**Product**
A long-range, twin-motor, fixed-wing drone that carries a mapping camera.

**Who needs it and why**
- A firm that rents survey equipment to farms, quarries and road builders.
- Its customers are not pilots by trade. They grip the aircraft hard, land it on stubble and gravel, and send it back dirty.

**What it must do**
- Carry the firm's 400 g camera, looking straight down. Body 58 × 56 × 46 mm, lens 42 mm across and 17 mm long, four M3 threads at 46 × 44 mm, 5 V supply.
- Fly for 1.3 hours at 16 m/s, about 75 km, on an average of 100 W.
- Charge on the firm's 14.4 V lithium-ion chargers.
- Be launched by one person by hand and land without a prepared strip.

**Limits**
- Take-off mass under 4 kg, camera included.
- Span up to 2.2 m. Packed for a car, no piece longer than 1.4 m.
- Dry weather up to 35 °C, with dust.

**Hard use**
- The customer changes the battery without tools.
- The depot changes a wing, the tail or a propeller with hand tools and no glue.
- One button on the aircraft stops both motors whatever the flight computer does. The steering stays live.
- An electrical fault in one motor must not take down the other motor or the steering.

**Volume and cost**
- 600 a year.
- Works cost of at most €1,100 without the camera.

**Maker**
- A small builder of light unmanned aircraft.
- Its moulds open in one straight line, without side cores.
- At most 8 hours of hand work for each aircraft.

# The design

**Seventy-five kilometres from one pack**

1.3 hours at 100 W is 130 Wh. The chargers fix four cells in series. Three parallel rows of 3 Ah cells hold 14.4 V × 9 Ah = 130 Wh and would land empty. Four rows hold 173 Wh, so the flight takes 75%. That pack weighs 830 g and measures 146 × 77 × 44 mm, and the fuselage grows round it.

I estimate 3.2 kg in all. With a lift-to-drag ratio of 10, drag is 3.1 N, or 50 W at 16 m/s. At 55% through propeller, motor and controller that is 91 W, plus about 8 W for electronics. A long wing earns that ratio, so I take a span of 2.0 m and chords from 262 to 208 mm, about 0.46 m². At a lift coefficient of 1.2 it stalls at 9.6 m/s, and at 10.8 m/s if the mass reaches the 4 kg limit. A throw with power on should manage that, but a disc that turns 21 to 49 cm beside the hand's line can meet the thrower's head. So the autopilot must keep both motors still until the aircraft has left the hand, with launch software that isn't in the model yet. It is to start them 0.2 s after the throw's push has ended, which at 7 m/s puts the aircraft 1.4 m ahead, and not at all if a hand that holds on brakes it hard. The motors then have 2.6 m/s to add, and 34 N on 3.2 kg does that in about 0.25 s, before drag. Tests must show that a swing held back never starts them, and whether a customer's throw then still gathers speed in time.

The tail is a plain tailplane and fin on the end of the fuselage. A T-tail would load the fin's root and send a pushrod up it. A V-tail saves no servo, and one failed servo there upsets both controls. The tailplane's 0.072 m² on an arm of 0.66 m gives a tail volume of 0.44.

**Foam outside, plywood inside**

Laminated shells would be stiffer, but laying up a fuselage and two wings by hand uses most of the 8 hours and breaks the cost target. I mould most of the outside in foam and put laser-cut birch plywood where screws, plugs and the wing joiner push. Nearly all of it is 3 mm, so one sheet feeds most pieces.

The fuselage is two halves, joined on the centre plane, so the pockets inside open towards the joint. The wall is 4.3 mm, and 8 mm from X 452 to 615, where the launching hand grips (X runs aft from the nose). Each wing is hollow, with skins of 3.6 and 3.8 mm on 21 ribs, and a cover glued on below. Most ribs stand 40 mm apart, so a thumb always lands on or near one. The sides of the finger's scoop under the canopy lean 4° from the pull.

**Two metres into 1.4**

A one-piece wing can't be packed. Two panels slide onto a carbon joiner, 11.9 mm outside and 8 inside, and a 5.9 mm rear pin. At 4 kg and 4 g each wing lifts 78 N, centred about 0.45 m out: 35 N·m. The joiner's section modulus is 132 mm³, so it sees 270 MPa, under half of the 600 MPa or more that a good lengthwise carbon tube takes. Past the joiner's end the 14 × 12 mm spar carries about 22 N·m on 124 mm³, or 180 MPa. A quarter of its wall is ±45° cloth, so the lengthwise plies see about 230. The joiner carries the bending from wing to wing, and two plywood walls between two formers take the lift into the fuselage. Four nylon M5 bolts under the top hatch hold the wings in.

**Propellers that reach below the belly**

The motors sit ahead of the wing, 350 mm either side. Pushers would swing behind the wing, where the thrower's arm follows through. These discs turn ahead of the hand, their tips more than 140 mm from the fuselage's side.

Cruise efficiency wants a large disc, so I take 11 × 5.5 inches. The hub is 127 mm above the belly and a blade's tip 140 mm from its axis, so a low blade reaches 13 mm under it. At rest on a wing tip the aircraft rolls about 7.5°, and the lower hub is then some 80 mm up. A rigid propeller that clears the ground would keep a third of the disc. Wheels add drag and mass and trip in stubble. So the blades fold: 3° forward and 70° aft, with 0.1 to 0.3 N·m of friction at the hinge. At 121 mm from pin to tip, a rearward push of 0.8 to 2.5 N at the tip folds one, yet a stopped blade stays open for a restart.

The motors are 900 rpm/V outrunners, which give 0.0106 N·m/A: 0.30 N·m at 28 A and 0.42 at 40 A. That should pull about 17 N each at 28 A, still to be measured. It needs no gearbox, and two 685 bearings carry the shaft. The propellers turn opposite ways, and the left shaft has a left-hand thread so that drag tightens both nuts. Behind each motor two plywood bearers hook round the firewall and are threaded on the main spar, so a knock doesn't rest on foam alone.

**What the ground does to it**

I allow 300 N for a landing, nearly 8 g at 4 kg. The forward belly is up to 15 mm thick, and five foam ribs carry the blow up to the battery tray. Aft, a 4 mm polycarbonate skid stands under the rear former. The former's keel is 20.5 mm deep above the skid's notch. Taken as a beam across its 72 mm window, it sees 300 × 72 / 4 / 210 = 26 MPa. Thin birch plywood takes roughly 40 in tension along its face grain but less across, so the drawing must still fix the grain from side to side. Between belly and skid the camera's window stays about 9 mm off flat ground. Stubble and stones can still reach it, so a guard has to be worked out.

**Steering**

All four servos are the same 0.3 N·m hobby type, for cost. A 13 mm arm on a 15 mm horn makes 0.35 N·m at the surface. I take 28 m/s as the fastest dive, 480 Pa. With a hinge coefficient of 0.3 an aileron asks for 0.3 × 480 × 0.020 × 0.042 = 0.12 N·m, and both elevators together 0.14. That exceeds the 0.11 they can hold for long, but a dive is short, and cruise takes a third.

**Power that fails by halves**

The peak is 2 × 41 + 3 = 85 A, under the pack's 90 A fuse, on 10 AWG leads, for at most 10 s of a launch. That leaves only 6%, so the 41 A must be measured on a full pack. Each wing has its own 60 A fuse, and the converters for servos and autopilot branch off ahead of both. The stop button works a gate in each throttle line, so no signal passes when it is out. It sits in a 7 mm dish at X 725, well behind the hand. Power leads run in a forward channel of the wing and the servo lead in a rear one, and all end in plugs under the top hatch. An air slit and a slotted cover cool each controller.

**Assembly and service**

The plywood box, trays and wiring go into the right half, then the left half closes over flared slots. The tail slides in from behind, and two screws hold it. The motor unit goes onto its spar before the wing is closed. Last come wings, camera, battery, canopy and propellers. The battery stop has five positions, 7.5 mm apart. Moving the pack 15 mm shifts the balance by 830 × 15 / 3,200 = 3.9 mm.

**Check against the brief**

- Camera: met, with holes at 46 × 44 mm, a 44 mm opening for the 42 mm lens, and a 5 V, 2 A supply for its 0.8 A. It sits on a carrier with one offset screw, so the carrier fits one way only.
- 1.3 hours, 75 km, 100 W: the energy is there; the power is to be tested.
- 14.4 V chargers: met.
- Under 4 kg: 3.2 kg estimated, to be weighed. Foam density decides it.
- Span and packing: met, at 2.0 m and 1.26 m.
- Hand launch and rough landings: missed, because a blade that the ground has folded doesn't open by itself for the next launch. The throw, a hard grip on the foam and the landing itself are to be tested.
- 35 °C and dust: to be tested. The motors are open, so grit can get in.
- Battery without tools: met, with magnets, straps and one plug.
- Wing, tail and propeller changes: met, with bolts, screws and a 3 mm bar. The propellers' nuts, the tail's screws and its pushrods' set screws take a drop of removable thread lock.
- Stop button: met by the circuit, to be proved on the bench.
- Separate faults: to be tested. A wing's 60 A fuse must open before the pack's 90 A fuse and its protection do.
- Straight-opening moulds: met.
- 600 a year: not shown. The moulds' cycle times must be worked out.
- 8 hours: to be timed.
- €1,100: not costed. Parts and labour must be priced before release. Moulded foam, one main plywood thickness, four equal servos and one cover used three times serve it.

A folded blade must be swung open by hand before arming. If that is forgotten, it strikes the wing as the motor starts and can break and injure someone, so no aircraft may leave the works until each hinge has a spring, in place of the friction, that opens the blade yet lets the ground fold it. That spring is still to be worked out. In a fast dive the air pushes a stopped blade back with about 480 × 1.2 × 0.0023 × 0.054 = 0.07 N·m. The spring has to hold the blade open against that and still give way through 73°, and the 0.6 mm beside the blade's eye has no room for it. The model doesn't have it yet: its hinges still rely on friction.

I accept some weak spots. Play in the linkage lets a surface move about 0.8°, before the servo's own backlash. The wing tips may twist about 1.6° in a fast dive, so the first wing goes on a twist test. There is one battery and no spare.

design.py (build123d, millimetres) builds the pieces and their assembly, and ends with product, the parts list, where each made piece names the folder of its shop programs. Its other words: bodies: what moves as one, the first standing still; joins: how the copies of a body hold; joints: a tree, each at 0 in the pose drawn; after: joints that move first; holds_by: the pair that keeps a setting, or hand, or load; stops: copies that meet at the end of a range; loops: pins that close a linkage; cables: drawn only; order: each copy with the way it comes from, and how far; show: about six seconds of the product at work; yearly: how many are made in a year; spec: the ratings, loads, sizes and flows of such a product; drives: what moves each axis; tools: tool points with their payload; balances: it walks, flies, swims or balances. Part 1 of 4:

FILE: design.py
import math
from bisect import bisect
from functools import cache
from itertools import accumulate

from build123d import *

# X runs aft from the nose, Y to the right wing, Z up from the belly.

PLY, THICK_PLY = 3, 9  # birch plywood
PLAY = 0.2  # in slots of plywood
LEAD_IN, FLARE = 1, 6  # at the mouths of the foam's slots: width, depth
TIGHT = 0.03  # of plugs and servo arms that are pushed on by hand
DRAFT = 1.5  # of the pockets for hinges and horns
LEAN = 4  # from the pull, of faces on which the halves of a mould shut
SEAM, SEAM_DEPTH = 1.4, 0.6  # moulded panel lines
EDGE = 3  # thickness of the trailing edges
M3_CLEAR, M5_CLEAR = 3.4, 5.8
WASHER_D, WASHER_T = 7, 0.5  # captive under the heads that bear on plywood and hold a motor or the tail
FAR = 300  # reaches through anything that it cuts

# Fuselage: x, half width, belly, crown, fullness above and below (2 is an ellipse)
FUSELAGE = [(0.2, 3, 36, 42, 2, 2), (4, 14, 28, 54, 2, 2), (15, 26, 20, 67, 2, 2.1), (40, 38, 12, 82, 2.1, 2.4),
            (80, 48, 5, 99, 2.2, 2.6), (140, 57, 1, 119, 2.3, 2.6), (220, 64, 0, 139, 2.3, 2.6), (300, 68, 3, 152, 2.4, 2.6),
            (380, 69, 6, 158, 2.6, 2.6), (470, 68, 9, 157, 3, 2.6), (560, 65, 13, 151, 3.1, 2.6), (660, 59, 16, 140, 3, 2.6),
            (760, 52, 21, 133, 2.6, 2.6), (880, 42, 32, 131, 2.3, 2.6), (1000, 33, 47, 129, 2.3, 2.6), (1100, 25, 63, 126, 2.3, 2.6),
            (1180, 19, 75, 121, 2.3, 2.5), (1230, 13, 84, 115, 2.2, 2.3), (1258, 6, 94, 110, 2, 2)]
LENGTH = FUSELAGE[-1][0]
WIDEST = 0.47  # height of the widest line, as a share of the depth
WALL, RIB, RIB_LAND = 4.3, 11, 4.2  # wall, wall at a rib, foam beside a slot
GRIP_WALL, GRIP_END = 8, 615  # the wall where the launching hand holds it, from the front former to this x
ROOM = (16, 1072)  # hollow from and to
FLOOR = [(60, 10), (120, 15), (220, 15), (450, 19)]  # x, z of the thick belly that it lands on
FLOOR_RIBS, FLOOR_RIB_T = (127, 208, 276, 314, 385), 5  # carry a landing's blow up to the battery tray
SHOULDER = (387, 118)  # x and z from which the wall is filled out to take the wing
BULKHEADS, BULKHEAD_T = (826, 946), 7  # carry the pushrods' sleeves
SERVO_SHELF, SPINE = (758, 808), (975, 108)  # under the rudder's servo; solid from this x and z, where its wire comes out
KEYS = [(10, 48), (190, 7), (398, 151), (420, 14), (740, 127), (800, 31), (890, 124), (900, 41), (1020, 57), (1180, 84)]  # x, z of the pegs between the halves
KEY_D, KEY_H, KEY_TAPER = 6, 4, 8
COLLAR_SEAM = (388, 105)  # the line ahead of the wing: x, and the height where it ends
BELLY_SEAM = [(347, -10), (343, 80), (720, 104), (850, 107), (859, 10)]  # x, z: the line round the belly
CHINE = [(499, 36), (740, 49)]  # x, z: the line that runs aft from under the side panel
PANEL_LINE = [(495.5, 37), (494, 28)]  # x, z: the line down from its front corner
STATIC_PORT, STATIC_PORT_D = (341, 39), 2  # x, z of the small hole in the left side
PANEL_X, PANEL_Z, PANEL_L, PANEL_H, PANEL_T = 517, 57, 47, 36, 1.5  # dark panel on the left side
VENT_AT, VENT, VENT_R = (10, -8), (19, 12), 3.5  # its dark opening, which lets the cabin's air out
FILTER_LAP, FILTER_T = 3, 2  # black felt behind the opening
BUTTON_X, BUTTON_Z, DISH, DISH_R = 725, 61, (30, 20, 7), 6  # the arming button is sunk in a dish in the left side, well behind the launching hand
BUTTON, BUTTON_BODY = (18, 10, 1.5), (15, 8, 14)  # its bezel and body
SKID = [(598, 24), (598, 15), (632, 5), (700, 8), (752, 21), (752, 29)]  # x, z
SKID_T = 4
PITOT, PITOT_Z = (2, 1, 28), 39  # tube that opens flush in the tip of the nose: outside, bore, length
RUDDER_EXIT = 1000  # x where the rudder's wire comes out of the right side
SERVICE_X, SERVICE_Z = 755, 102  # vented cover over the tail's servos, on the right side

# Canopy, with its sill rising aft
CANOPY_T, CANOPY_GAP = 0.8, 0.4
SILL_X, SILL_Z, SILL_RISE = 100, 74, 4
CANOPY_NOSE = [(53, 110), (58, 89), (66, 78)]  # x, z of its front edge, down to the sill
CANOPY_TAIL = [(338, 96), (354, 112), (367, 131), (372, 148), (370, 170)]  # x, z of its rear edge, up from the sill
CANOPY_SILL = (-14, 212)  # the straight of its lower edge, along the sill
CANOPY_SEAM, CANOPY_SEAM_DEPTH = [(139, 74), (80, 109)], 0.3  # x, z of the line across its front
SCOOP_AT, SCOOP = 165, (28, 22, 7)  # for a finger under its right edge: along the sill; length, height, depth
LEDGE = 7  # its ends lap the foam by this much
FRAME, FRAME_W, FRAME_BAR = (-6, 203), 8, 92  # its plywood frame, open behind for the battery's leads: ends along the sill, width, cross bar
TONGUE_W, TONGUE_TIP = 24, -38
MAGNET_D, MAGNET_H = 6, 3
CANOPY_MAGNET = (194, 58)  # along the sill and across

# Top hatch, on a seat that falls aft: place along it, half width, height, fullness
HATCH_X, HATCH_Z, HATCH_FALL = 479, 147, 5
HATCH = [(0, 37, 10, 3.6), (50, 38, 15, 3.2), (115, 38, 21, 2.8), (165, 37, 25, 2.6), (188, 36, 25, 2.6)]
HATCH_L = HATCH[-1][0]
HATCH_T, HATCH_DRAFT = 1.3, 3
HATCH_CORNER = 0.7  # radius inside, where its end walls and its boss meet the roof
HATCH_SEAMS = (18, 78)
HATCH_TONGUE = (20, 7)  # width, length
HATCH_MAGNET, HATCH_MAGNET_D = 178, 8
FAIRING_X, FAIRING_L, FAIRING_HALF, FAIRING_T = 668, 72, 34, 1.2
ANTENNA_X, ANTENNA_L, ANTENNA_H, ANTENNA_T = 416, 33, 12, 3

# Wing, in its own frame: u aft of the main spar, y, w above the spars
SPAR_X, SPAR_Z, INCIDENCE = 492, 138, 2
SEMI_SPAN = 1000
ROOT_Y, TIP_Y = 42, 920
ROOT = (-97, 262, -8)  # leading edge u, chord, leading edge w
OUTER = (-29, 208, -3.5)  # the same at the tip's seam
THICK, CAMBER, CAMBER_AT = 0.11, 0.03, 0.4
HINGE_AT = 0.81  # share of the chord
AILERON_Y = 450  # its inner end
TIP = [(945, -27, 178, -3.5, -3, 22), (968, -23, 175, -3, 0, 20), (983, -14, 168, -2, 6, 17), (993, 6, 160, 1, 12, 13),
       (998, 40, 153, 5, 15, 8), (SEMI_SPAN, 95, 148, 11, 16, 4)]  # y, u of both edges, w of both edges, thickness
TIP_LINE_END = 966
TIP_TONGUE = (15, 85, 28, -5, 4)  # u from and to, length, w from and to
MAIN_SPAR, REAR_SPAR = (14, 12, 750), (8, 6, 570)  # carbon tubes: outside, bore, length
SPAR_BIAS = 0.25  # the main spars are roll-wrapped, with this much of their wall at +-45 degrees against the wing's twist
REAR_SPAR_U = 85
JOINER, REAR_PIN = (11.9, 8, 460), (5.9, 4, 240)  # slide in the spars
JOINER_NOSE, PIN_NOSE, SPAR_MOUTH = 1.2, 0.6, 0.5  # chamfers that lead them in
PLUG_L = 8  # soft stop for the joiner in each main spar: it gives 3 to a joiner that is long, or if it sits too far in
SKIN, TOP_SKIN = 3.6, 3.8  # of the hollow wing, below and above
COVER, COVER_END, CELLS = (0.03, 0.885), 886, (0.05, 0.86)  # shares of the chord that the cover and the hollow take
OUTER_COVER, OUTER_CELLS = (0.745, AILERON_Y - 5), (0.725, AILERON_Y - 10)  # both end ahead of the aileron's hinges: share of the chord, from this y
RIBS, RIB_T = (ROOT_Y, 83, *range(116, 840, 40)), 4  # so close that a thumb always bears on or beside one
POWER_WAY, SERVO_WAY, WAY_H = (13, 29), (63, 69), 5  # notches for cables: u from and to, top
WAYS_MEET = (RIBS[2] - 4, RIBS[1] + 7)  # y between which the cables cross over to the gate in the root
EXTENSION_Y, EXTENSION_BAY = 518, (14, 6)  # socket of the aileron's extension lead; width of its pocket, and room behind it
BOLT_U, BOLT_Y = (22, 62), 18  # wing bolts
LUG_W, LUG_END, LUG_DEPTH = 18, 8, 40  # width of a finger, y of its end, length in the wing

# Nacelle (rows as the fuselage's) and what it carries
MOTOR_Y, MOTOR_W = 350, -16
NACELLE = [(-88, 22, -38, 6, 2, 2), (-82, 24, -39, 10, 2, 2.3), (-68, 26, -39, 16, 2.1, 2.9), (-45, 28, -37, 21, 2.2, 3), (-10, 29, -34, 24, 2.2, 3),
           (25, 28, -31, 23, 2.2, 2.9), (60, 25, -25, 19, 2.2, 2.5), (95, 19, -16, 11, 2.1, 2.2), (121, 9, -6, 1, 2, 2)]
NACELLE_U = NACELLE[0][0]
SLIT = (-74, -46, 3)  # air slit in its top: u from and to, width
LIP, FIREWALL_D, FIREWALL_W = 4, 40, 36  # foam ahead of the firewall, and the firewall's size
BAY_END, BAY_W, BAY_ROOF = 34, 28, 2  # controller bay
BEARER_TOP, BEARER_END, BEARER_KNEE = [(-81, -5), (-56, 3), (-10, 11)], 11, -54  # two tie each firewall to the main spar: u, w of the upper edge; u of the end and of the step below
BEARER_HEAD, BEARER_NECK = (9, 18), 12  # T-head ahead of the firewall, tapered into the mount: length, height
SHELF, SHELF_W, SHELF_TAB = (-42, -2), -14, (-31, 16)  # between the bearers, for the controller: u from and to; underside; u and length of its tabs
LID_AT, LID_RISE, LID = (-76, -35.5), 4.5, (112, 34, 1.5)  # its vented cover
LID_SCREWS, CLEAT = (6, 104), (12, 34)
CONTROLLER, CONTROLLER_U = (48, 24, 9), -46
MOUNT_D, MOUNT_L, MOUNT_RIM, MOUNT_T, MOUNT_BOSS = 43, 9, 4, 2, 7  # dark ring behind the motor
MOTOR_D, MOTOR_H, MOTOR_BASE, MOTOR_BASE_H = 37.3, 30, 32.1, 4  # outrunner 3115
STATOR_D, STATOR_H, SHAFT_D, BEARING_D, BEARING_W = 31, 15, 5, 11, 5  # 685 bearings
MOTOR_HOLES = [(9.5, 0), (-9.5, 0), (0, 9.5), (0, -9.5)]  # M3, the 19 x 19 cross of the 3115
MOTOR_TURN = 45  # puts all four screws under the spar's level: with cover and controller out, a ball-end driver reaches them through the bay at 13 degrees
LEAD_HOLE_R, LEAD_HOLE_D, SHAFT_HOLE = 12.5, 7.5, 10
STUD_D, STUD_PITCH, STUD_L, SEAT_D = 5, 0.8, 16, 14  # its M5 shaft end, left-hand on the left motor, so that each propeller's drag tightens its nut
PROP_R, PROP_PITCH, HUB_D, HUB_H = 140, 140, 20, 8  # 11 x 5.5 inch, folding
PIVOT_R, FORK_W, FORK_FLOOR = 19, 12.6, 4.2  # 38 mm yoke: radius of its pins, width of its forks, from a pin to its fork's floor
BLADE_ROOT, BLADE_NECK, HEEL = 6, (4.5, 13), 3  # width of a blade's eye; from the pin to its shoulder and to the end of its neck; height of its two stop faces
BLADE_PIN, BLADE_PIN_HEAD = 3, (5, 0.6)  # steel of class 10.9, riveted: diameter; diameter and height of its heads
WAVE_WASHER, WAVE_GAP = (7, 3.2), 0.6  # DIN 137, beside each eye: outside and bore; 1 high when free, it is squeezed into this gap and keeps a stopped blade open
FOLD = (-3, 70)  # a blade cones forward under thrust, and folds aft where it touches the ground
BLADE = [(16, 12, 5.5), (30, 22, 4), (50, 29, 2.9), (75, 26, 2.3), (105, 17, 1.6), (128, 8, 1), (PROP_R, 3, 0.8)]  # radius, chord, thickness
PROP_ANGLE = {"Left": 131, "Right": 11}
SPINNER_D, SPINNER_L, SPINNER_COLLAR, SPINNER_TIP, SPINNER_ARC = 23, 23, 6, 2, 45
SPINNER_THREAD, SPINNER_BORE = 10.5, 12.5
TOMMY_D, TOMMY_DEPTH, DRILL_POINT = 3, 6, 118  # two blind holes, square to the collar, for the bar that tightens it
TOMMY_AT = SPINNER_COLLAR / 2

# Tail: y or z, x of both edges, thickness
TAIL_Z, ELEVATOR_X, RUDDER_X = 105, 1204, 1217
CUFF = [(20, 1086, 1259, 18), (60, 1093, 1259, 17)]  # the thicker root of the tailplane
TAILPLANE = [(50, 1093, 1257, 14.5), (150, 1126, 1253, 12.5), (230, 1152, 1248, 10.5), (258, 1163, 1246, 9.5), (272, 1178, 1244, 8.5),
             (278, 1196, 1243, 7), (280, 1216, 1241, 5)]
CUFF_Y = CUFF[1][0]
SEAT = (1082, 1222, 95, 116)  # the slot that the tailplane slides into: x and z, from and to
TAIL_SCREWS, TAIL_PLATE, TAIL_PLATE_Z = (1108, 1140), (52, 14), (80.5, 106.5)  # x; length and width of the nut plate; heights of both plates
TAIL_PLATE_X = (1076, 1150)  # the lower plate, glued along both of the boom's stiffeners
SPACER = (6, 4, 11.5)  # two on each screw carry its pull past the foam
TAIL_SPAR, TAIL_SPAR_X = (4, 2.5, 450), 1182
FIN_SPAR, FIN_SPAR_AT = (4, 2.5, 175), (1162, 95)
TAIL_KEY = (10, 12, 98, 108)  # tongue that locates the tail: length, width, z from and to
FIN_FOOT = [(1125, 123), (RUDDER_X, 116.5)]  # x, z of its joint with the tailplane
FIN_TENON_Z = 111
FIN = [(108, 980, 1258, 19), (122, 1008, 1257, 19), (131, 1036, 1257, 18.5), (138, 1057, 1256, 18), (147, 1072, 1256, 17.5), (162, 1083, 1255, 17),
       (200, 1104, 1253, 15), (250, 1132, 1251, 13), (296, 1158, 1249, 11), (311, 1168, 1249, 10), (318, 1180, 1248, 8), (323, 1205, 1248, 6), (325, 1232, 1248, 4)]
FIN_SEAMS, FIN_SEAM_X = (149, 297), FIN_FOOT[0][0]  # below the first and ahead of x, its root is part of the fuselage
FIN_LINE, RUDDER_SEAM = [(1125, 150), (1166, 272)], 191  # x, z of the line up the fin's side; the line across the rudder
RUDDER_FOOT = (119, 112)  # height of its lower edge at the hinge and at the trailing edge
FIN_WINDOW_AT, FIN_WINDOW = (1204, 284), (14, 12)  # dark inlays on the left side
FIN_STRIPS_AT, FIN_STRIP = [(1139, 144), (1198, 143)], (19, 3)
INLAY_T = 1
STIFFENER, STIFFENER_Z, STIFFENER_FROM, STIFFENER_TOE = (5, 3, 540), 78, (610, 53), 4.6  # boom's carbon tubes

# Hinges and linkages, each in the frame of its hinge line: x aft, y along the line, the horn towards -z
HINGE_GAP, END_GAP, BEVEL, NOSE_LAND = 0.8, 1.5, 19, 2
RUDDER_BEVEL = 24  # the rudder swings further than the other surfaces
LEAF_L, LEAF_W, LEAF_T, KNUCKLE_D, KNUCKLE_W, HINGE_PIN = 12, 11, 1, 3, 4, 1
AILERON_HINGES, ELEVATOR_HINGES, RUDDER_HINGES = (35, 235, 435), (-225, -105, 105, 225), (167, 217, 268)
AILERON_HORN, ELEVATOR_HORN, RUDDER_HORN = 125, 8, 127  # along the hinge line
HORN_R, HORN_T, HORN_FOOT, HORN_EYE = 15, 2, (3, 25, 8), 3.5  # reach, thickness, foot (from, to, width), radius round its hole
HORN_SEAT, HORN_FOOT_T = -1.5, 1.6  # the foot's upper face and its thickness
HORN_HOLE = 2.05  # reamed: the connector's stud swivels in it, and its play is the surface's
ARM_R, ARM_T, ARM_HUB, SPLINE_D, SPLINE_L = 13, 1.6, 2.8, 4.8, 2.2
SERVO, SERVO_AXIS, SERVO_TOP, SERVO_EARS = (29, 13, 24), 6.5, 5.5, (39, 2, 10)  # case; axis from its end; top under the arm; ears: length, thickness, under the arm
ROD_D, ROD_HOLE, ROD_BEND, ROD_STEP, ROD_TAIL, ROD_PAST = 1.5, 1.6, 3, 8.4, 7, 6
BARREL_D, BARREL_L, BARREL_HOLE, BARREL_STUD, SET_SCREW_L = 6, 7, 2.5, 2, 4  # pushrod connector
BARREL_BORE, BARREL_MOUTH, ROD_POINT = 1.8, 4, 0.4  # its cross hole, countersunk at both ends; chamfer of the wire
ROD_Y = HORN_T / 2 + 0.2 + BARREL_HOLE  # the rod beside the horn
AILERON_ROD, ELEVATOR_ROD, RUDDER_ROD, RUDDER_DROP, ROD_LEVEL = 80, 489, 442, 27, 14  # from servo to hinge; the rudder's slopes between level ends
SLEEVE_D, SLEEVE_BORE, SLEEVE_SHIFT = 5, 4, 0.7
ELEVATOR_SLEEVE, RUDDER_SLEEVE = (105, 300), (42, 305)  # from the servo's axis, length
YOKE_D, YOKE_HALF, YOKE_LEG, YOKE_BEND, YOKE_HUB = 3, 76, 22, 5, 4.2  # square bar that joins the elevator's halves; radius of the horn round it

# Plywood and equipment in the fuselage
FORMER_X, FORMER_INSET = (452, 688), 7
KEEL_TOP = 48  # upper edge of the rear former's keel, which takes the skid's blow
BOX_Y, BOX_FOOT, DECK_Z = 30, 87, 92  # side walls' inner face and foot; underside of the avionics tray
WALL_TOP = [(647, 120), (647, 132), (600, 143), (505, 150), (490, 148), (481, 145), (481, 138)]  # x, z along a side wall's upper edge
TAB, WALL_TAB_Z, TRAY_TABS = 12, 108, (480, 591, 660)
WALL_SLOT_AT, WALL_SLOT = (608, 127), (44, 11)  # lightens a side wall behind the rear pin
TRAY_X, TRAY_Z = 60, 33  # battery tray's front end; underside of it and of the camera frame
BATTERY, CELL_R = (146, 77, 44), 9  # 4S4P of 18650 cells, which take 131 x 75 x 38, with links, insulators, fuse, protection board and wrap
BATTERY_X, TRIM, TRIM_STEPS, PAD = 295, 15, 4, (26, 46, 2)  # its middle; it moves this far either way to balance the aircraft, in so many steps
STOP_X, STOP_BAR, STOP_TONGUE = BATTERY_X - BATTERY[0] / 2, (9, 48), (45, 22)  # movable stop ahead of the pack: its face; length and width of its bar and its tongue
STOP_HOLE, STOP_ROWS = 9, 11  # from its face to the first pair of holes; between its two rows
BACK_X, BACK_TOP, BACK_TABS = BATTERY_X + TRIM + BATTERY[0] / 2 + 1, 106, 40  # former behind the pack, which carries the isolator; pitch of its tabs in the tray
BACK_WINDOW = (104, 48, 88)  # width, z from and to
ISOLATOR_Z, ISOLATOR_FLANGE, ISOLATOR_SCREWS = 95, (42, 14, 2.5), 34
ISOLATOR_WEB = (110, 26, 44)  # the former's bar deepens round the socket to take the plug's force: length, length of its flats, depth
STRAP_W, STRAP_T, STRAP_PITCH = 20, 1.5, 70
CAMERA_X, CAMERA, LENS = 512, (58, 56, 46), (42, 17)
CAMERA_SCREWS, CARRIER, CARRIER_SCREWS = (23, 22), (94, 72), (40, 22)
CARRIER_KEY = 4  # one screw is offset, so that the carrier fits one way only
CAMERA_SLOT, FRAME_SLOTS, CARRIER_SLOTS = (24, 14), 90, 68  # two lighten the camera's frame and two its carrier: size, pitch in each
WINDOW_D, WINDOW_T, WINDOW_Z = 52, 1.5, 13
BOARD_T, BOARD_HOLE, POST_H = 1.6, 3.2, 10
DAMPER_D, DAMPER_WAIST, DAMPER_H, DAMPER_THREAD = 7, 6, 16, 4  # gel, 0.5 N/mm each: the 21 g autopilot bobs at 50 Hz, under half the propellers' 110 Hz in cruise
POWER_X, POWER_BOARD, XT60_X = 587, (108, 56), 4
POWER_HOLES = [(x, y) for x in (-50, XT60_X, 50) for y in (-24, 24)]  # the middle pair of posts takes the force on the wings' power plugs
PILOT_X, PILOT_BOARD, PILOT_PITCH = 162, (54, 70), 30.5  # open under the canopy, on the 30.5 square of flight controllers
PILOT_HOLES = [(a * PILOT_PITCH / 2, b * PILOT_PITCH / 2) for a in (-1, 1) for b in (-1, 1)]
JAW_PLAY, JAW_REACH, JAW_H, JAW_BACK, JAW_TAB = 1.2, 3, 4, 6, 8  # four stops stand round the autopilot's edges without touching, and take the force on its plugs
RADIO_X, TELEMETRY, RECEIVER = 472, (32, 22, 9), (30, 18, 8)
GNSS_X, GNSS, AIRSPEED = 104, (36, 36, 13), (20, 18, 10)
CLIPS_X, CLIP_Y = (230, 406), 46
CLIP, CLIP_EYE = (10, 13, 7.5), (10.4, 5)  # length, width, height; its eye
AIRSPEED_X, RADIO_Y, CAMERA_PORT_Z = 72, 14, 62
CAMERA_SUPPLY_X, CAMERA_SUPPLY_SUNK = 530, 4  # the camera's supply socket, beside its data socket
# plugs: length, width, height of the socket, depth of the plug in it, height of its grip
PLUGS = {"XT90": (21, 10.5, 22, 10, 14), "XT60": (15.6, 8.2, 16, 7.5, 8), "MF6": (12.6, 7.4, 10, 7, 10), "XH2": (7.4, 5.8, 7, 5, 3), "XH3": (9.9, 5.8, 7, 5, 3),
         "GH4": (8.2, 4.2, 4.2, 3, 2.5), "GH6": (10.8, 4.2, 4.2, 3, 2.5), "GH14": (20.8, 4.2, 4.2, 3, 2.5)}
POLES, XT60_HOLE, LEAD_HOLE = {"XT90": 11, "XT60": 7.2}, 4.5, 4.4  # pitch of their pins; holes for an XT60 and for the battery leads
# sockets on the boards: kind, x, y, turn. A wing has one plug for power and one for throttle and aileron, each with 9 or more free on two opposite sides for the fingers
POWER_SOCKETS = {"left power": ("XT60", XT60_X, -11, 180), "right power": ("XT60", XT60_X, 11, 180), "left wing": ("MF6", 24, -19, 90), "right wing": ("MF6", 24, 19, 90),
                 "elevator": ("XH3", 42, -15, 90), "rudder": ("XH3", 42, 15, 90), "arming": ("GH4", 41, 0, 90), "link": ("GH14", 50, 0, 90), "camera supply": ("XH2", 49.5, 15.5, 90)}
BATTERY_PADS = [(-47, -5.5), (-47, 5.5)]  # plus, minus
PILOT_SOCKETS = {"satellite": ("GH6", -23, -12, 90), "airspeed": ("GH4", -23, 1, 90), "telemetry": ("GH4", -23, 13, 90),
                 "receiver": ("GH4", 23, -17, 90), "autopilot": ("GH14", 23, 0, 90), "camera": ("GH6", 23, 18, 90)}
BATTERY_LEAD, POWER_LEAD, PHASE_LEAD, SIGNAL_LEAD, HOSE = 5.4, 3.2, 2.4, 1.8, 3  # 10, 14 and 16 AWG in silicone; a bundle of signal wires
CORE, SERVO_CORE, SUPPLY_CORE = 0.85, 1.2, 1.6  # each wire of a bundle: 28 AWG, 24 AWG to the servos, 22 AWG for the camera's supply
LEAD_BEND = 3.6  # radius, in diameters
TEE_NUTS = {3: (10, 0.8, 4.2, 2.8), 5: (17, 1.2, 6.5, 6.8)}  # flange, its thickness, barrel, its length

WING = Pos(SPAR_X, 0, SPAR_Z) * Rot(0, INCIDENCE, 0)
SILL = Pos(SILL_X, 0, SILL_Z) * Rot(0, -SILL_RISE, 0)
HATCH_SEAT = Pos(HATCH_X, 0, HATCH_Z) * Rot(0, HATCH_FALL, 0)
LID_SEAT = Pos(LID_AT[0], MOTOR_Y, LID_AT[1]) * Rot(0, -LID_RISE, 0)
ELEVATOR_LINE = Pos(ELEVATOR_X, 0, TAIL_Z)
RUDDER_LINE = Pos(RUDDER_X, 0, 0) * Rot(90, 0, 0)
SIDE = Plane.XZ.offset(-1)  # side views are drawn here and go into the left half
LOW = (Align.CENTER, Align.CENTER, Align.MIN)


# ---------------------------------------------------------------- sections and skins

def blend(rows, x, ease=float):
    """The row at x, on a smooth curve that passes through the rows and never overshoots them."""
    keys = [ease(r[0]) for r in rows]
    k = min(max(bisect(keys, ease(x)) - 1, 0), len(rows) - 2)
    h = keys[k + 1] - keys[k]
    t = (ease(x) - keys[k]) / h

    def slope(j, i):
        p, q = ((rows[m + 1][i] - rows[m][i]) / (keys[m + 1] - keys[m]) for m in (max(j - 1, 0), min(j, len(rows) - 2)))
        return 2 * p * q / (p + q) if p * q > 0 else 0

    return (x, *((1 + 2 * t) * (1 - t) ** 2 * rows[k][i] + t * (1 - t) ** 2 * h * slope(k, i)
                 + t * t * (3 - 2 * t) * rows[k + 1][i] + t * t * (t - 1) * h * slope(k + 1, i) for i in range(1, len(rows[0]))))


def steps(a, b, count):
    return [a + (b - a) * k / count for k in range(count + 1)]


def oval(half, low, high, full_up, full_down):
    """Points (y, z) round a pod's section, from its right side over the crown."""
    mid, points = low + (high - low) * WIDEST, []
    for turn in steps(0, 2 * math.pi, 16)[:-1]:
        c, s = math.cos(turn), math.sin(turn)
        n, rise = (full_up, high - mid) if s > 0 else (full_down, mid - low)
        r = (abs(c) ** n + abs(s) ** n) ** (-1 / n)
        points.append((half * r * c, mid + rise * r * s))
    return points


def ring(points):
    return Wire([Edge.make_spline([Vector(p) for p in points], periodic=True, parameters=list(range(len(points) + 1)))])


def foil_wire(points):
    points = [Vector(p) for p in points]
    return Wire([Edge.make_spline(points, parameters=list(range(len(points)))), Edge.make_line(points[-1], points[0])])


def lofted(section, outline, start, end, count):
    """A loft through sections that lie evenly along its surface, so that it doesn't ripple. section(s) gives the points at s."""
    fine = [start + (end - start) * (1 - math.cos(t)) / 2 for t in steps(0, math.pi, 150)]
    rows = [section(s) for s in fine]
    run = [0, *accumulate(sum(map(math.dist, a, b)) for a, b in zip(rows, rows[1:]))]
    stations = [blend(list(zip(run, fine)), r)[1] for r in steps(0, run[-1], count)[1:-1]]
    return Solid.make_loft([outline(section(s)) for s in (start, *stations, end)])


def pod(row, start, end, count, y=0):
    return lofted(lambda x: [(x, y + a, b) for a, b in oval(*row(x)[1:])], ring, start, end, count)


def fuselage_row(x, inset=0.0):
    """The fuselage's row at x, inset under its skin."""
    row, ahead = (blend(FUSELAGE, v, math.sqrt) for v in (x, x + 0.5))
    half, low, high = (row[i] + way * inset * math.hypot(1, 2 * (ahead[i] - row[i])) for i, way in ((1, -1), (2, 1), (3, -1)))
    return x, half, low, high, *row[4:]


def half_width(x, z, inset=0.0):
    _, half, low, high, full_up, full_down = fuselage_row(x, inset)
    mid = low + (high - low) * WIDEST
    share, n = ((z - mid) / (high - mid), full_up) if z > mid else ((mid - z) / (mid - low), full_down)
    return half * (1 - share ** n) ** (1 / n)


@cache
def fuselage_skin():
    return pod(fuselage_row, FUSELAGE[0][0], LENGTH, 48)


@cache
def fuselage_layer(inset, start, end):
    return pod(lambda x: fuselage_row(x, inset), start, end, max(4, round((end - start) / 30)))


def foil_point(chord, thick, camber, share, side):
    """A point (aft, up) of a NACA four-digit section with a blunt trailing edge; side: 1 above, -1 below, 0 the mean line."""
    half = 5 * thick * (0.2969 * math.sqrt(share) - 0.126 * share - 0.3516 * share ** 2 + 0.2843 * share ** 3 - 0.1036 * share ** 4)
    reach = CAMBER_AT if share < CAMBER_AT else 1 - CAMBER_AT
    return chord * share, camber * chord * (1 - ((share - CAMBER_AT) / reach) ** 2) + side * (half + EDGE / 2 * share ** 2)


def foil(chord, thick, camber=0.0):
    """Points of that section, from the trailing edge over the top and back."""
    return [foil_point(chord, thick, camber, t * t, 1 if t < 0 else -1) for t in steps(-1, 1, 16)]


def wing_row(y):
    return [a + (b - a) * (y - ROOT_Y) / (TIP_Y - ROOT_Y) for a, b in zip(ROOT, OUTER)]


def wing_point(y, share, side):
    nose, chord, height = wing_row(y)
    u, w = foil_point(chord, chord * THICK, CAMBER, share, side)
    return Vector(nose + u, y, height + w)


def wing_section(y):
    """Points (u, w) of the wing's section at y."""
    nose, chord, height = wing_row(y)
    return [(nose + u, height + w) for u, w in foil(chord, chord * THICK, CAMBER)]


@cache
def panel_skin():
    return Solid.make_loft([foil_wire([(u, y, w) for u, w in wing_section(y)]) for y in (ROOT_Y, TIP_Y)], ruled=True)


@cache
def wing_skin():
    with BuildPart() as skin:
        add(panel_skin())
        add(pod(lambda u: blend(NACELLE, u), NACELLE_U, NACELLE[-1][0], 20, MOTOR_Y))
    return skin.part


def tip_row(y):
    nose, chord, height = OUTER
    return blend([(TIP_Y, nose, nose + chord, height, height, chord * THICK), *TIP], y)[1:]


def tip_place(y, u, w):
    """Where the point (u, w) of the tip's section at y lies."""
    nose, tail, w_nose, w_tail, _ = tip_row(y)
    return nose + u, y, w_nose + (w_tail - w_nose) * u / (tail - nose) + w


def tip_foil(y):
    nose, tail, _, _, thick = tip_row(y)
    return tail - nose, thick, CAMBER * thick / (OUTER[1] * THICK)


@cache
def tip_skin():
    return lofted(lambda y: [tip_place(y, u, w) for u, w in foil(*tip_foil(y))], foil_wire, TIP_Y, SEMI_SPAN, 20)


def tail_section(y, nose, tail, thick):
    return [(nose + u, y, TAIL_Z + w) for u, w in foil(tail - nose, thick)]


@cache
def tailplane_skin():
    """The right half, from inside its cuff."""
    return lofted(lambda y: tail_section(*blend(TAILPLANE, y)), foil_wire, TAILPLANE[0][0], TAILPLANE[-1][0], 30)


@cache
def cuff_skin():
    return Solid.make_loft([foil_wire(tail_section(y, *row)) for y, *row in [*((-r[0], *r[1:]) for r in CUFF[::-1]), *CUFF]], ruled=True)


def fin_section(z, inset=0.0):
    _, nose, tail, thick = blend(FIN, z)
    return [(nose + inset + u, w, z) for u, w in foil(tail - nose - inset, thick - 2 * inset)]


def fin_side(x, z):
    """A point on the fin's left side."""
    _, nose, tail, thick = blend(FIN, z)
    return Vector(x, foil_point(tail - nose, thick, 0, (x - nose) / (tail - nose), -1)[1], z)


@cache
def fin_skin():
    return lofted(fin_section, foil_wire, FIN[0][0], FIN[-1][0], 34)


# ---------------------------------------------------------------- outlines

def outline(plane, points):
    """A flat face with these corners, looking along the plane's normal."""
    area = sum(a[0] * b[1] - a[1] * b[0] for a, b in zip(points, [*points[1:], points[0]]))
    return plane * Face(Wire.make_polygon([tuple(p) for p in (points if area > 0 else points[::-1])]))


def patch(plane, x0, x1, y0, y1):
    return outline(plane, [(x0, y0), (x1, y0), (x1, y1), (x0, y1)])


def level(z, frame=Location()):
    return Plane(frame * Pos(0, 0, z))


def across(x):
    return Plane.YZ.offset(x)


def at(frame, x=0, y=0, z=0):
    return (frame * Pos(x, y, z)).position


def side_view(frame, points):
    """Points (x, z) of a tilted frame, seen from the side."""
    return [((p := at(frame, x, 0, z)).X, p.Z) for x, z in points]


def stroke(points, width, radius):
    """A band of even width along a line with rounded corners."""
    with BuildSketch() as band:
        with BuildLine() as line:
            FilletPolyline(*points, radius=radius)
            offset(amount=width / 2)
        make_face()
    return band.sketch


def band(start, end):
    """The corners of a straight panel line."""
    side = (Vector(end) - Vector(start)).normalized().cross(Vector(0, 0, SEAM / 2))
    return [(x + way * side.X, z + way * side.Y) for (x, z), way in ((start, 1), (end, 1), (end, -1), (start, -1))]


def canopy_outline(inset=0.0, lift=0.0):
    """The canopy from the side, its ends inset and its lower edge lifted."""
    front, rear = side_view(SILL, [(CANOPY_SILL[0] + inset, lift), (CANOPY_SILL[1] - inset, lift)])
    nose, tail = [(x + inset, z) for x, z in CANOPY_NOSE], [(x - inset, z) for x, z in CANOPY_TAIL]
    along = Vector(rear) - Vector(front)
    with BuildSketch() as side:
        with BuildLine():
            Spline(*nose, front, tangents=[Vector(nose[1]) - Vector(nose[0]), along])
            Line(front, rear)
            Spline(rear, *tail, tangents=[along, Vector(tail[-1]) - Vector(tail[-2])])
            Polyline(tail[-1], (nose[0][0], tail[-1][1]), nose[0])
        make_face()
    return side.sketch


def former_outline(x):
    with BuildSketch() as shape:
        add(Face(ring(oval(*fuselage_row(x, FORMER_INSET)[1:]))))
        if x < SPAR_X:  # narrow between the wing roots
            with Locations(*[(way * (BOX_Y + 2 * PLY + FAR / 2), WALL_TAB_Z + TAB / 2 + FAR / 2) for way in (1, -1)]):
                Rectangle(FAR, FAR, mode=Mode.SUBTRACT)
    return shape.sketch


def back_outline(top):
    """The former that stands on the battery tray."""
    with BuildSketch() as shape:
        add(former_outline(BACK_X))
        add(patch(Plane.XY, -FAR, FAR, TRAY_Z + PLY, top), mode=Mode.INTERSECT)
    return shape.sketch


def stiffener_y(x):
    return STIFFENER_FROM[1] - (x - STIFFENER_FROM[0]) * math.tan(math.radians(STIFFENER_TOE))


def tail_plate_corners(more=0.0):
    right = [(x + way * more, stiffener_y(x) + STIFFENER[0] / 2 + more) for x, way in zip(TAIL_PLATE_X, (-1, 1))]
    return right + [(x, -y) for x, y in right[::-1]]


def corners(x, pitch):
    return [(x + a * pitch[0] / 2, b * pitch[1] / 2) for a in (-1, 1) for b in (-1, 1)]


def side_wall_corners():
    front, rear = FORMER_X[0] + PLY, FORMER_X[1]
    return [(front, BOX_FOOT), (rear, BOX_FOOT), (rear, WALL_TOP[0][1]), *WALL_TOP, (front, WALL_TOP[-1][1])]


def shelf_corners(start, end, z):
    """A plate that lies across the cabin, its edges as far under the skin as the formers'."""
    right = [(x, round(half_width(x, z, FORMER_INSET))) for x in steps(start, end, math.ceil((end - start) / 60))]
    return right + [(x, -y) for x, y in right[::-1]]


BATTERY_SHELF = shelf_corners(TRAY_X, FORMER_X[0], TRAY_Z)
CAMERA_SHELF = shelf_corners(FORMER_X[0] + PLY, 2 * CAMERA_X - FORMER_X[0] - PLY, TRAY_Z)
STOP_HOLES = [(-STOP_HOLE - s, way * STOP_ROWS / 2) for s in steps(0, 2 * TRIM, TRIM_STEPS) for way in (-1, 1)]
STOP_SCREWS = [(STOP_X - STOP_HOLE - TRIM, way * STOP_ROWS / 2) for way in (-1, 1)]
JAW_TAB_Y = PILOT_BOARD[1] / 2 + (JAW_PLAY + JAW_BACK - JAW_REACH) / 2
CAMERA_POSTS, CARRIER_POSTS = (corners(CAMERA_X, (2 * x, 2 * y)) for x, y in (CAMERA_SCREWS, CARRIER_SCREWS))
CARRIER_POSTS[-1] = (CARRIER_POSTS[-1][0], CARRIER_SCREWS[1] - CARRIER_KEY)


def skin_plane(x, z, length, height, point):
    """The plane of a flat plate that lies in a left-hand surface."""
    low, high, fore, aft = point(x, z - height / 2), point(x, z + height / 2), point(x - length / 2, z), point(x + length / 2, z)
    return Plane((low + high) / 2, x_dir=aft - fore, z_dir=(aft - fore).cross(high - low))


def fuselage_side(x, z):
    return Vector(x, -half_width(x, z), z)


PANEL = skin_plane(PANEL_X, PANEL_Z, PANEL_L, PANEL_H, fuselage_side).offset(-PANEL_T)
BUTTON_SEAT = Plane.XZ.offset(half_width(BUTTON_X, BUTTON_Z) - DISH[2]).location * Pos(BUTTON_X, BUTTON_Z)
SERVICE_SEAT = skin_plane(SERVICE_X, SERVICE_Z, *LID[:2], fuselage_side).location * Rot(180, 0, 0) * Pos(-LID[0] / 2, 0, LID[2] + 0.5)  # drawn on the left, like its half
INLAYS = [(skin_plane(*spot, *size, fin_side).offset(-INLAY_T), size) for spot, size in [(FIN_WINDOW_AT, FIN_WINDOW), *((s, FIN_STRIP) for s in FIN_STRIPS_AT)]]
AILERON_RUN = wing_point(TIP_Y, HINGE_AT, 0) - wing_point(AILERON_Y, HINGE_AT, 0)
AILERON_LINE = Location(Plane(wing_point(AILERON_Y, HINGE_AT, 0), x_dir=AILERON_RUN.cross(Vector(0, 0, 1)), z_dir=AILERON_RUN.cross(Vector(0, 0, 1)).cross(AILERON_RUN)))
SCOOP_PLACE = at(SILL, SCOOP_AT)
SCOOP_FLOOR = half_width(SCOOP_PLACE.X, SCOOP_PLACE.Z) - SCOOP[2]
ROOF_Z = fuselage_row(ANTENNA_X + ANTENNA_L)[3]


class Linkage:
    """Servo, wire and horn of one control surface. side: of the horn, where the connector sits; way: of the wire, where the servo lies;
    lead: the end of the servo where its lead leaves."""

    def __init__(self, line, horn, side, way, length, lead, drop=0):
        self.horn = line * Pos(0, horn, 0)
        self.length, self.drop = length, drop
        arm = Vector(-length, side * ROD_Y + way * (drop + ROD_STEP / 2), ARM_R - HORN_R)
        self.case = self.horn * Location(Plane(arm, x_dir=(lead, 0, 0), z_dir=(0, -way, 0)))
        self.arm = self.horn * Location(Plane(arm, x_dir=(0, 0, -1), z_dir=(0, -way, 0)))
        self.rod = self.horn * Location(Plane(arm - Vector(0, 0, ARM_R), x_dir=(1, 0, 0), z_dir=(0, -way, 0)))
        self.barrel = self.horn * Location(Plane((0, side * ROD_Y, -HORN_R), x_dir=(1, 0, 0), z_dir=(0, side, 0)))
        self.slope = math.degrees(math.atan2(drop, length - 2 * ROD_LEVEL))

    def sleeve(self, start):
        """The frame of a sleeve round the wire, z along it."""
        rise = (start - ROD_LEVEL) * math.tan(math.radians(self.slope))
        towards_hinge = (self.horn.inverse() * self.rod).y_axis.direction.Z
        return self.rod * Pos(start, SLEEVE_SHIFT * towards_hinge, ROD_STEP / 2 + rise) * Rot(0, 90 - self.slope, 0)


AILERON_LINK = Linkage(AILERON_LINE, AILERON_HORN, -1, -1, AILERON_ROD, 1)
ELEVATOR_LINK = Linkage(ELEVATOR_LINE, ELEVATOR_HORN, 1, -1, ELEVATOR_ROD, -1)
RUDDER_LINK = Linkage(RUDDER_LINE, RUDDER_HORN, 1, -1, RUDDER_ROD, -1, RUDDER_DROP)
AILERON_LEAD = at(AILERON_LINK.case, SERVO_AXIS, 0, 4 - SERVO_TOP - SERVO[2])  # where it leaves the servo


def servo_corners(more=0.0):
    """The servo from the side with its ears and the room for its arm, in its own x and z."""
    front, back, ear = SERVO_AXIS, SERVO_AXIS - SERVO[0], (SERVO_EARS[0] - SERVO[0]) / 2 + PLAY
    top, under, bottom = PLAY - SERVO_EARS[2], -SERVO_EARS[2] - SERVO_EARS[1] - PLAY, -SERVO_TOP - SERVO[2]
    return [(back, bottom), (front, bottom), (front, under), (front + ear, under), (front + ear, top), (front, top), (front, -SERVO_TOP), (ARM_R + 1, -SERVO_TOP),
            (ARM_R + 1, ROD_STEP + more), (-ARM_R - 1, ROD_STEP + more), (-ARM_R - 1, -SERVO_TOP + 1), (back, -SERVO_TOP + 1), (back, top), (back - ear, top), (back - ear, under), (back, under)]


def hinge_pockets(line, places):
    """Pockets, open towards -z, on whose floors the hinges' leaves are glued."""
    with BuildPart() as pockets:
        for y in places:
            floor = Plane(line * Pos(0, y, 0) * Rot(180, 0, 0))
            extrude(patch(floor.offset(-LEAF_T / 2), -LEAF_L - 1, LEAF_L + 1, -LEAF_W / 2 - 1, LEAF_W / 2 + 1), amount=12, taper=-DRAFT)
            extrude(patch(floor.offset(-KNUCKLE_D / 2 - 0.3), -KNUCKLE_D / 2 - 0.6, KNUCKLE_D / 2 + 0.6, -LEAF_W / 2 - 0.5, LEAF_W / 2 + 0.5), amount=KNUCKLE_D)
    return pockets.part


def horn_pocket(link):
    return patch(Plane(link.horn * Pos(0, 0, HORN_SEAT) * Rot(180, 0, 0)), -2, HORN_FOOT[1] + 0.3, -HORN_FOOT[2] / 2 - 0.3, HORN_FOOT[2] / 2 + 0.3)


def behind_hinge(line, start, end, bevel=BEVEL):
    """All that lies behind the bevelled nose of a control surface."""
    high = 20
    back = (high - NOSE_LAND / 2) * math.tan(math.radians(bevel))
    nose = [(0, -NOSE_LAND / 2), (back, -high), (100, -high), (100, high), (back, high), (0, NOSE_LAND / 2)]
    return Solid.extrude(outline(Plane(line * Pos(0, start, 0) * Rot(90, 0, 0)), nose), line.y_axis.direction * (end - start))

def hinge_line_groove(start, end):
    return Solid.make_cylinder(SEAM / 2, (end - start).length, Plane(start, z_dir=end - start))


# ---------------------------------------------------------------- fuselage

@cache
def under_skin():
    return fuselage_layer(CANOPY_T, 30, 880)


def tailplane_share():
    """The part of the side view that is the tailplane's."""
    return [(FIN_SEAM_X, SEAT[3]), (SEAT[0], SEAT[3]), (SEAT[0], SEAT[2]), (SEAT[1], SEAT[2]), (SEAT[1], 0), (LENGTH + 20, 0), (LENGTH + 20, FIN_FOOT[1][1]), *FIN_FOOT[::-1]]


def fin_share():
    top, front = FIN[-1][0] + 10, SEAT[0] - 30
    return [(LENGTH + 20, top), (front, top), (front, FIN_SEAMS[0]), (FIN_SEAM_X, FIN_SEAMS[0]), *FIN_FOOT]


def sleeve_corners(link, start, end):
    """A groove for a sleeve or its wire from x = start to end, seen from the side, and the sleeve's y."""
    axis = link.sleeve(ROD_LEVEL).z_axis
    z = [axis.position.Z + (x - axis.position.X) * axis.direction.Z / axis.direction.X for x in (start, end)]
    return [(start, z[0] - SLEEVE_D / 2), (end, z[1] - SLEEVE_D / 2), (end, z[1] + SLEEVE_D / 2), (start, z[0] + SLEEVE_D / 2)], axis.position.Y


def service_opening():
    """Under the cover of the tail's servos"""
    with BuildPart() as opening:
        extrude(patch(level(0, SERVICE_SEAT), 1, LID[0] - 3, -BAY_W / 2, BAY_W / 2), amount=12, dir=(0, -1, 0), both=True)
    return opening.part


@cache
def fuselage_hollow():
    """The room inside the wall, less the ribs and blocks that both halves have"""
    land = RIB_LAND
    with BuildPart() as ribs:
        for x in FORMER_X:
            extrude(patch(SIDE, x - land, x + PLY + land, -10, FAR), amount=100)
        extrude(patch(SIDE, BACK_X - land, BACK_X + PLY + land, TRAY_Z - 1, BACK_TOP + land), amount=100)
        extrude(Pos(0, 0, -LEDGE) * (SIDE * canopy_outline(-2)), amount=100, dir=(0, -1, 0))  # rim of the canopy's opening
        extrude(patch(SIDE, STIFFENER_FROM[0] - land, ROOM[1] + 5, STIFFENER_Z - 6, STIFFENER_Z + 6), amount=100)
        add(fuselage_layer(RIB, 50, ROOM[1] + 10), mode=Mode.SUBTRACT)
    with BuildPart() as grip:
        extrude(patch(SIDE, FORMER_X[0], GRIP_END, -10, SHOULDER[1] + 1), amount=100)
        add(fuselage_layer(GRIP_WALL, FORMER_X[0] - 20, GRIP_END + 20), mode=Mode.SUBTRACT)
    with BuildPart() as hollow:
        add(fuselage_layer(WALL, *ROOM))
        extrude(patch(Plane.XZ.offset(-2), 0, LENGTH, -10, FAR), amount=100, mode=Mode.INTERSECT)
        add(ribs.part, mode=Mode.SUBTRACT)
        add(grip.part, mode=Mode.SUBTRACT)
        ledge = [(x, y + land + 1) for x, y in (*BATTERY_SHELF, *CAMERA_SHELF) if y < 0]  # the battery tray and the camera frame lie on it
        ledge.sort()
        extrude(outline(level(TRAY_Z), [*ledge, (ledge[-1][0], -100), (ledge[0][0], -100)]), amount=-land, mode=Mode.SUBTRACT)
        extrude(patch(Plane.XZ.offset(BOX_Y + PLY), SHOULDER[0], FORMER_X[1] - 20, SHOULDER[1], FAR), amount=100, mode=Mode.SUBTRACT)
        with BuildSketch(Plane.XZ.offset(-3)):
            add(patch(Plane.XY, 50, 74, SILL_Z, FAR))  # over the canopy's tongue
            add(patch(Plane.XY, ANTENNA_X - land, HATCH_X + 2, HATCH_Z, FAR))  # under the antenna, over the hatch's tongue
            add(patch(Plane.XY, WALL_TOP[0][0], FORMER_X[1] + 1, WALL_TOP[0][1] + 4, FAR))  # behind the top hatch
            add(patch(Plane.XY, *SERVO_SHELF, STIFFENER_Z + 2, RUDDER_LINK.case.position.Z - SERVO_EARS[2] - SERVO_EARS[1]))
            add(patch(Plane.XY, SPINE[0], ROOM[1] + 5, SPINE[1], FAR))
            add(outline(Plane.XY, [*FLOOR, (FLOOR[-1][0], -10), (FLOOR[0][0], -10)]))
            for x in FLOOR_RIBS:
                add(patch(Plane.XY, x - FLOOR_RIB_T / 2, x + FLOOR_RIB_T / 2, -10, TRAY_Z))
            for x in BULKHEADS:
                add(patch(Plane.XY, x, x + BULKHEAD_T, STIFFENER_Z + 2, FAR))
            with Locations(*KEYS[1:-1]):
                Circle(KEY_D / 2 + land)
        extrude(amount=100, mode=Mode.SUBTRACT)
        extrude(outline(Plane.XZ.offset(-3), [(SKID[0][0] - land, 0), (SKID[-1][0] + land, 0), (SKID[-1][0] + land, SKID[-1][1] + land), (SKID[0][0] - land, SKID[0][1] + land)]),
                amount=SKID_T / 2 + land + 3, mode=Mode.SUBTRACT)
    return hollow.part


@cache
def fuselage_rooms(hand):
    """All that the core forms in one half. Both halves are drawn on the left"""
    box = BOX_Y + PLY
    with BuildPart() as rooms:
        add(fuselage_hollow())
        servo, half = ELEVATOR_LINK.case.position, SERVO[1] / 2
        if hand == "left":  # pads behind the side panel and the button's dish, block for the elevator's servo
            pad = Plane.XZ.offset(half_width(PANEL_X, PANEL_Z) - RIB)
            extrude(patch(pad, PANEL_X - PANEL_L / 2 - RIB_LAND, PANEL_X + PANEL_L / 2 + RIB_LAND, TRAY_Z + 1, PANEL_Z + PANEL_H / 2 + RIB_LAND), amount=30, mode=Mode.SUBTRACT)
            extrude(level(-RIB_LAND, BUTTON_SEAT) * dish_outline(RIB_LAND), amount=30, mode=Mode.SUBTRACT)
            ears = Plane.XZ.offset(SERVO_EARS[2] + SERVO_EARS[1] - servo.Y)
            extrude(patch(ears, FORMER_X[1] + 1, servo.X + SERVO[0] + 3, servo.Z - half - RIB_LAND, servo.Z + half + RIB_LAND), amount=60, mode=Mode.SUBTRACT)
            floor = SERVO_TOP + SERVO[2] - servo.Y + 1
            extrude(patch(SIDE, servo.X - SERVO_AXIS - PLAY / 2, servo.X - SERVO_AXIS + SERVO[0] + PLAY / 2, servo.Z - half - PLAY / 2, servo.Z + half + PLAY / 2), amount=floor)
            extrude(patch(SIDE, FORMER_X[1], servo.X, servo.Z - 2, servo.Z + 2), amount=floor)  # for its lead
        else:  # pad behind the finger's scoop, rim and opening under the servos' cover
            rim, x, z = RIB_LAND + 2, SCOOP_PLACE.X, SCOOP_PLACE.Z
            extrude(patch(Plane.XZ.offset(SCOOP_FLOOR - RIB_LAND - 1), x - SCOOP[0] / 2 - rim, x + SCOOP[0] / 2 + rim, z - SCOOP[1] / 2 - rim, z + rim), amount=30, mode=Mode.SUBTRACT)
            extrude(patch(level(PLY + RIB_LAND, SERVICE_SEAT), -rim, LID[0] + rim, -LID[1] / 2 - rim, LID[1] / 2 + rim), amount=30, dir=(0, -1, 0), mode=Mode.SUBTRACT)
            add(service_opening())
        with Locations(Location((-1, 0, PITOT_Z), (0, 90, 0))):
            Cylinder(PITOT[0] / 2, PITOT[2], align=LOW)
        # the plywood box, open to the top hatch, and the notch for joiner, lugs and leads
        extrude(outline(SIDE, [*side_wall_corners()[:4], (WALL_TOP[0][0], FAR), (HATCH_X + 1, FAR), (HATCH_X + 1, WALL_TOP[-1][1]), side_wall_corners()[-1]]), amount=box + 1)
        extrude(outline(SIDE, side_view(WING, [(-8, -8), (REAR_SPAR_U + 6, -8), (REAR_SPAR_U + 6, 40), (-8, 40)])), amount=ROOT_Y + 1)
        # slots for formers and shelves, flared at the joint so that they find their plates as the halves close
        for x in FORMER_X:
            extrude(across(x - PLAY / 2) * former_outline(x), amount=PLY + PLAY, dir=(1, 0, 0))
            low, high = fuselage_row(x, FORMER_INSET)[2:4]
            mouth = [(x - LEAD_IN, 1), (x + PLY + LEAD_IN, 1), (x + PLY, -FLARE), (x, -FLARE)]
            extrude(outline(level(low + PLAY), mouth), amount=high - low - 2 * PLAY)
        extrude(across(BACK_X - PLAY / 2) * back_outline(BACK_TOP + PLAY), amount=PLY + PLAY, dir=(1, 0, 0))
        extrude(outline(level(TRAY_Z), BATTERY_SHELF), amount=PLY + PLAY)
        extrude(outline(level(TRAY_Z), CAMERA_SHELF), amount=PLY + PLAY)
        extrude(outline(across(TRAY_X), [(1, TRAY_Z - LEAD_IN), (1, TRAY_Z + 1), (-2 * FLARE, TRAY_Z + 1)]), amount=FLOOR_RIBS[-1] + FLOOR_RIB_T - TRAY_X)
        extrude(patch(level(TRAY_Z), CAMERA_X - CARRIER[0] / 2 - 0.5, CAMERA_X + CARRIER[0] / 2 + 0.5, -CARRIER[1] / 2 - 0.5, 1), amount=-40)
        # canopy opening, its tongue and its magnet
        extrude(SIDE * canopy_outline(LEDGE), amount=100, dir=(0, -1, 0))
        extrude(outline(SIDE, side_view(SILL, [(TONGUE_TIP - 1, -3), (-16, -3), (-16, 11), (TONGUE_TIP - 1, PLY + 0.1)])), amount=TONGUE_W / 2 + 2)
        s = CANOPY_MAGNET[0]
        extrude(outline(SIDE, side_view(SILL, [(s - MAGNET_D / 2, -MAGNET_H), (s + MAGNET_D / 2, -MAGNET_H), (s + MAGNET_D / 2, 1), (s - MAGNET_D / 2, 1)])),
                amount=CANOPY_MAGNET[1] + MAGNET_D / 2 + 1)
        # the top hatch's tongue and magnet, the antenna's foot and its lead
        extrude(outline(SIDE, side_view(HATCH_SEAT, [(-HATCH_TONGUE[1] - 1, -3), (4, -3), (4, HATCH_T + 0.1), (-HATCH_TONGUE[1] - 1, HATCH_T + 0.1)])), amount=HATCH_TONGUE[0] / 2 + 2)
        with Locations(HATCH_SEAT * Pos(HATCH_MAGNET, 0, -MAGNET_H)):
            Cylinder(HATCH_MAGNET_D / 2, 3 * MAGNET_H, align=LOW)
        extrude(patch(SIDE, ANTENNA_X, ANTENNA_X + ANTENNA_L, ROOF_Z - 5, ROOF_Z + 5), amount=ANTENNA_T / 2 + 1)
        extrude(patch(SIDE, ANTENNA_X + 9, ANTENNA_X + 15, ROOF_Z - 25, ROOF_Z - 4), amount=ANTENNA_T / 2 + 1)
        # the stiffener's groove and the skid's slot
        x, y = STIFFENER_FROM
        toe, half = math.radians(STIFFENER_TOE), STIFFENER[0] / 2
        end = x + STIFFENER[2] * math.cos(toe) + 1
        reach = [y + half / math.cos(toe) - (v - x) * math.tan(toe) for v in (x - 1, end)]
        extrude(outline(level(STIFFENER_Z - half), [(x - 1, 1), (end, 1), (end, -reach[1]), (x - 1, -reach[0])]), amount=2 * half)
        extrude(outline(SIDE, SKID), amount=SKID_T / 2 + 1)
        # the tail's plate, screws and tongue
        extrude(outline(level(TAIL_PLATE_Z[0]), tail_plate_corners(PLAY)), amount=PLY)
        with Locations(*[(x, 0, TAIL_PLATE_Z[0]) for x in TAIL_SCREWS]):
            Cylinder(4, 30, align=(Align.CENTER, Align.CENTER, Align.MAX))
            Cylinder(SPACER[0] / 2, 30, align=LOW)
        extrude(patch(SIDE, ROOM[1] - 5, SEAT[0] + 1, *TAIL_KEY[2:]), amount=TAIL_KEY[1] / 2 + 1)
        # the rudder's servo is glued in the right half, and the left one's pocket is flared to pass over it
        case = RUDDER_LINK.case.position
        pocket = [(case.X - x, case.Z + z) for x, z in servo_corners(2)]
        if hand == "left":
            depth = SERVO[1] / 2 - case.Y + PLAY
            extrude(outline(Plane(origin=(0, -depth, 0), x_dir=(1, 0, 0), z_dir=(0, 1, 0)), [(x, -z) for x, z in pocket]), amount=depth + 1, taper=-KEY_TAPER)
        else:
            extrude(outline(SIDE, pocket), amount=SERVO[1] / 2 + 1 + case.Y)
            for link, end in ((ELEVATOR_LINK, SEAT[1] - 52), (RUDDER_LINK, RUDDER_EXIT + 10)):
                corners, y = sleeve_corners(link, BULKHEADS[0] - 10, end)
                extrude(outline(SIDE, corners), amount=y + SLEEVE_D / 2 + 1)
                if link is ELEVATOR_LINK:  # open under the tailplane
                    extrude(patch(SIDE, SEAT[0], end, corners[0][1] + 1, SEAT[2] + 1), amount=y + SLEEVE_D / 2 + 1)
    return rooms.part


@cache
def fuselage_outside(hand):
    """One half, still solid, with all that the cavity forms."""
    with BuildPart() as lines:  # canopy's rebate and panel lines, as deep as the canopy is thick
        extrude(SIDE * canopy_outline(), amount=100, dir=(0, -1, 0))
        extrude(SIDE * stroke(BELLY_SEAM, SEAM, 8), amount=100, dir=(0, -1, 0))
        extrude(patch(SIDE, COLLAR_SEAM[0], COLLAR_SEAM[0] + SEAM, COLLAR_SEAM[1], FAR), amount=100)
        extrude(outline(SIDE, band(*CHINE)), amount=100)
        if hand == "left":
            extrude(outline(SIDE, band(*PANEL_LINE)), amount=100)
        add(under_skin(), mode=Mode.SUBTRACT)
    with BuildPart() as half:
        add(fuselage_skin())
        add(fin_skin())
        extrude(patch(Plane.XZ, -10, LENGTH + 10, -10, FAR), amount=100, mode=Mode.INTERSECT)
        add(lines.part, mode=Mode.SUBTRACT)
        extrude(outline(SIDE, [*tailplane_share()[:-3], *fin_share()[:-2]]), amount=100, mode=Mode.SUBTRACT)
        extrude(outline(SIDE, side_view(HATCH_SEAT, [(-0.3, 0), (HATCH_L + 0.3, 0), (HATCH_L + 0.3, 40), (-0.3, 40)])), amount=100, mode=Mode.SUBTRACT)
        nose, chord, height = ROOT
        socket = side_view(WING, [(nose - 0.3 + u, height + w) for u, w in foil(chord + 1, chord * THICK + 0.6, CAMBER)])
        extrude(Plane.XZ.offset(ROOT_Y - PLY) * Face(foil_wire(socket)), amount=60, dir=(0, -1, 0), mode=Mode.SUBTRACT)
        extrude(outline(Plane.XZ.offset(ROOT_Y - PLY), side_view(WING, [(REAR_SPAR_U, 0), (150, -5), (150, 30), (REAR_SPAR_U, 30)])), amount=60, mode=Mode.SUBTRACT)  # no feather edge on the wing
        if hand == "left":  # the side panel's recess with its vent, the static port, the button's dish
            extrude(PANEL * panel_outline(0.4), amount=10, mode=Mode.SUBTRACT)
            extrude(PANEL.offset(-FILTER_T) * vent_outline(FILTER_LAP + 0.5), amount=10, dir=(0, -1, 0), mode=Mode.SUBTRACT)
            extrude(PANEL * vent_outline(), amount=2 * RIB, dir=(0, 1, 0), mode=Mode.SUBTRACT)
            with BuildSketch(Plane.XZ.offset(ROOT_Y)):
                with Locations(STATIC_PORT):
                    Circle(STATIC_PORT_D / 2)
            extrude(amount=40, mode=Mode.SUBTRACT)
            extrude(level(0, BUTTON_SEAT) * dish_outline(), amount=2 * DISH[2], taper=-DRAFT, mode=Mode.SUBTRACT)
            with Locations(BUTTON_SEAT):
                Box(BUTTON_BODY[0] + 1, BUTTON_BODY[1] + 1, 3 * RIB_LAND, mode=Mode.SUBTRACT)
        else:  # the finger's scoop, where the rudder's wire comes out, the window at the elevator's horn, the seats of the servos' cover and its cleats
            with BuildSketch(Plane.XZ.offset(SCOOP_FLOOR)):
                with Locations((SCOOP_PLACE.X, SCOOP_PLACE.Z)):
                    SlotOverall(*SCOOP[:2], rotation=SILL_RISE)
            extrude(amount=20, taper=-LEAN, mode=Mode.SUBTRACT)
            corners, y = sleeve_corners(RUDDER_LINK, RUDDER_EXIT, FIN_SEAM_X + 5)
            extrude(outline(Plane.XZ.offset(y - SLEEVE_D / 2), [*corners[:2], (corners[2][0], FAR), (corners[3][0], FAR)]), amount=40, mode=Mode.SUBTRACT)
            extrude(patch(Plane.XZ.offset(3.5), SEAT[1] - 57, SEAT[1] + 5, TAIL_Z - HORN_R - 5, TAIL_Z), amount=40, mode=Mode.SUBTRACT)
            reach = LID[1] / 2 + 1
            extrude(patch(level(0, SERVICE_SEAT), -0.5, LID[0] + 0.5, -reach, reach), amount=20, dir=(0, -1, 0), mode=Mode.SUBTRACT)
            for s in LID_SCREWS:
                extrude(patch(level(PLY, SERVICE_SEAT), s - CLEAT[0] / 2 - 0.4, s + CLEAT[0] / 2 + 0.4, -reach, reach), amount=20, dir=(0, -1, 0), mode=Mode.SUBTRACT)
    return half.part


@cache
def fuselage_keys():
    with BuildPart() as pegs:
        with BuildSketch(Plane.XZ):
            with Locations(*KEYS):
                Circle(KEY_D / 2)
        extrude(amount=KEY_H, taper=KEY_TAPER)
    return pegs.part


def make_left_fuselage_half():
    with BuildPart() as half:
        add(fuselage_outside("left"))
        add(fuselage_rooms("left"), mode=Mode.SUBTRACT)
        add(fuselage_keys(), mode=Mode.SUBTRACT)
    return half.part
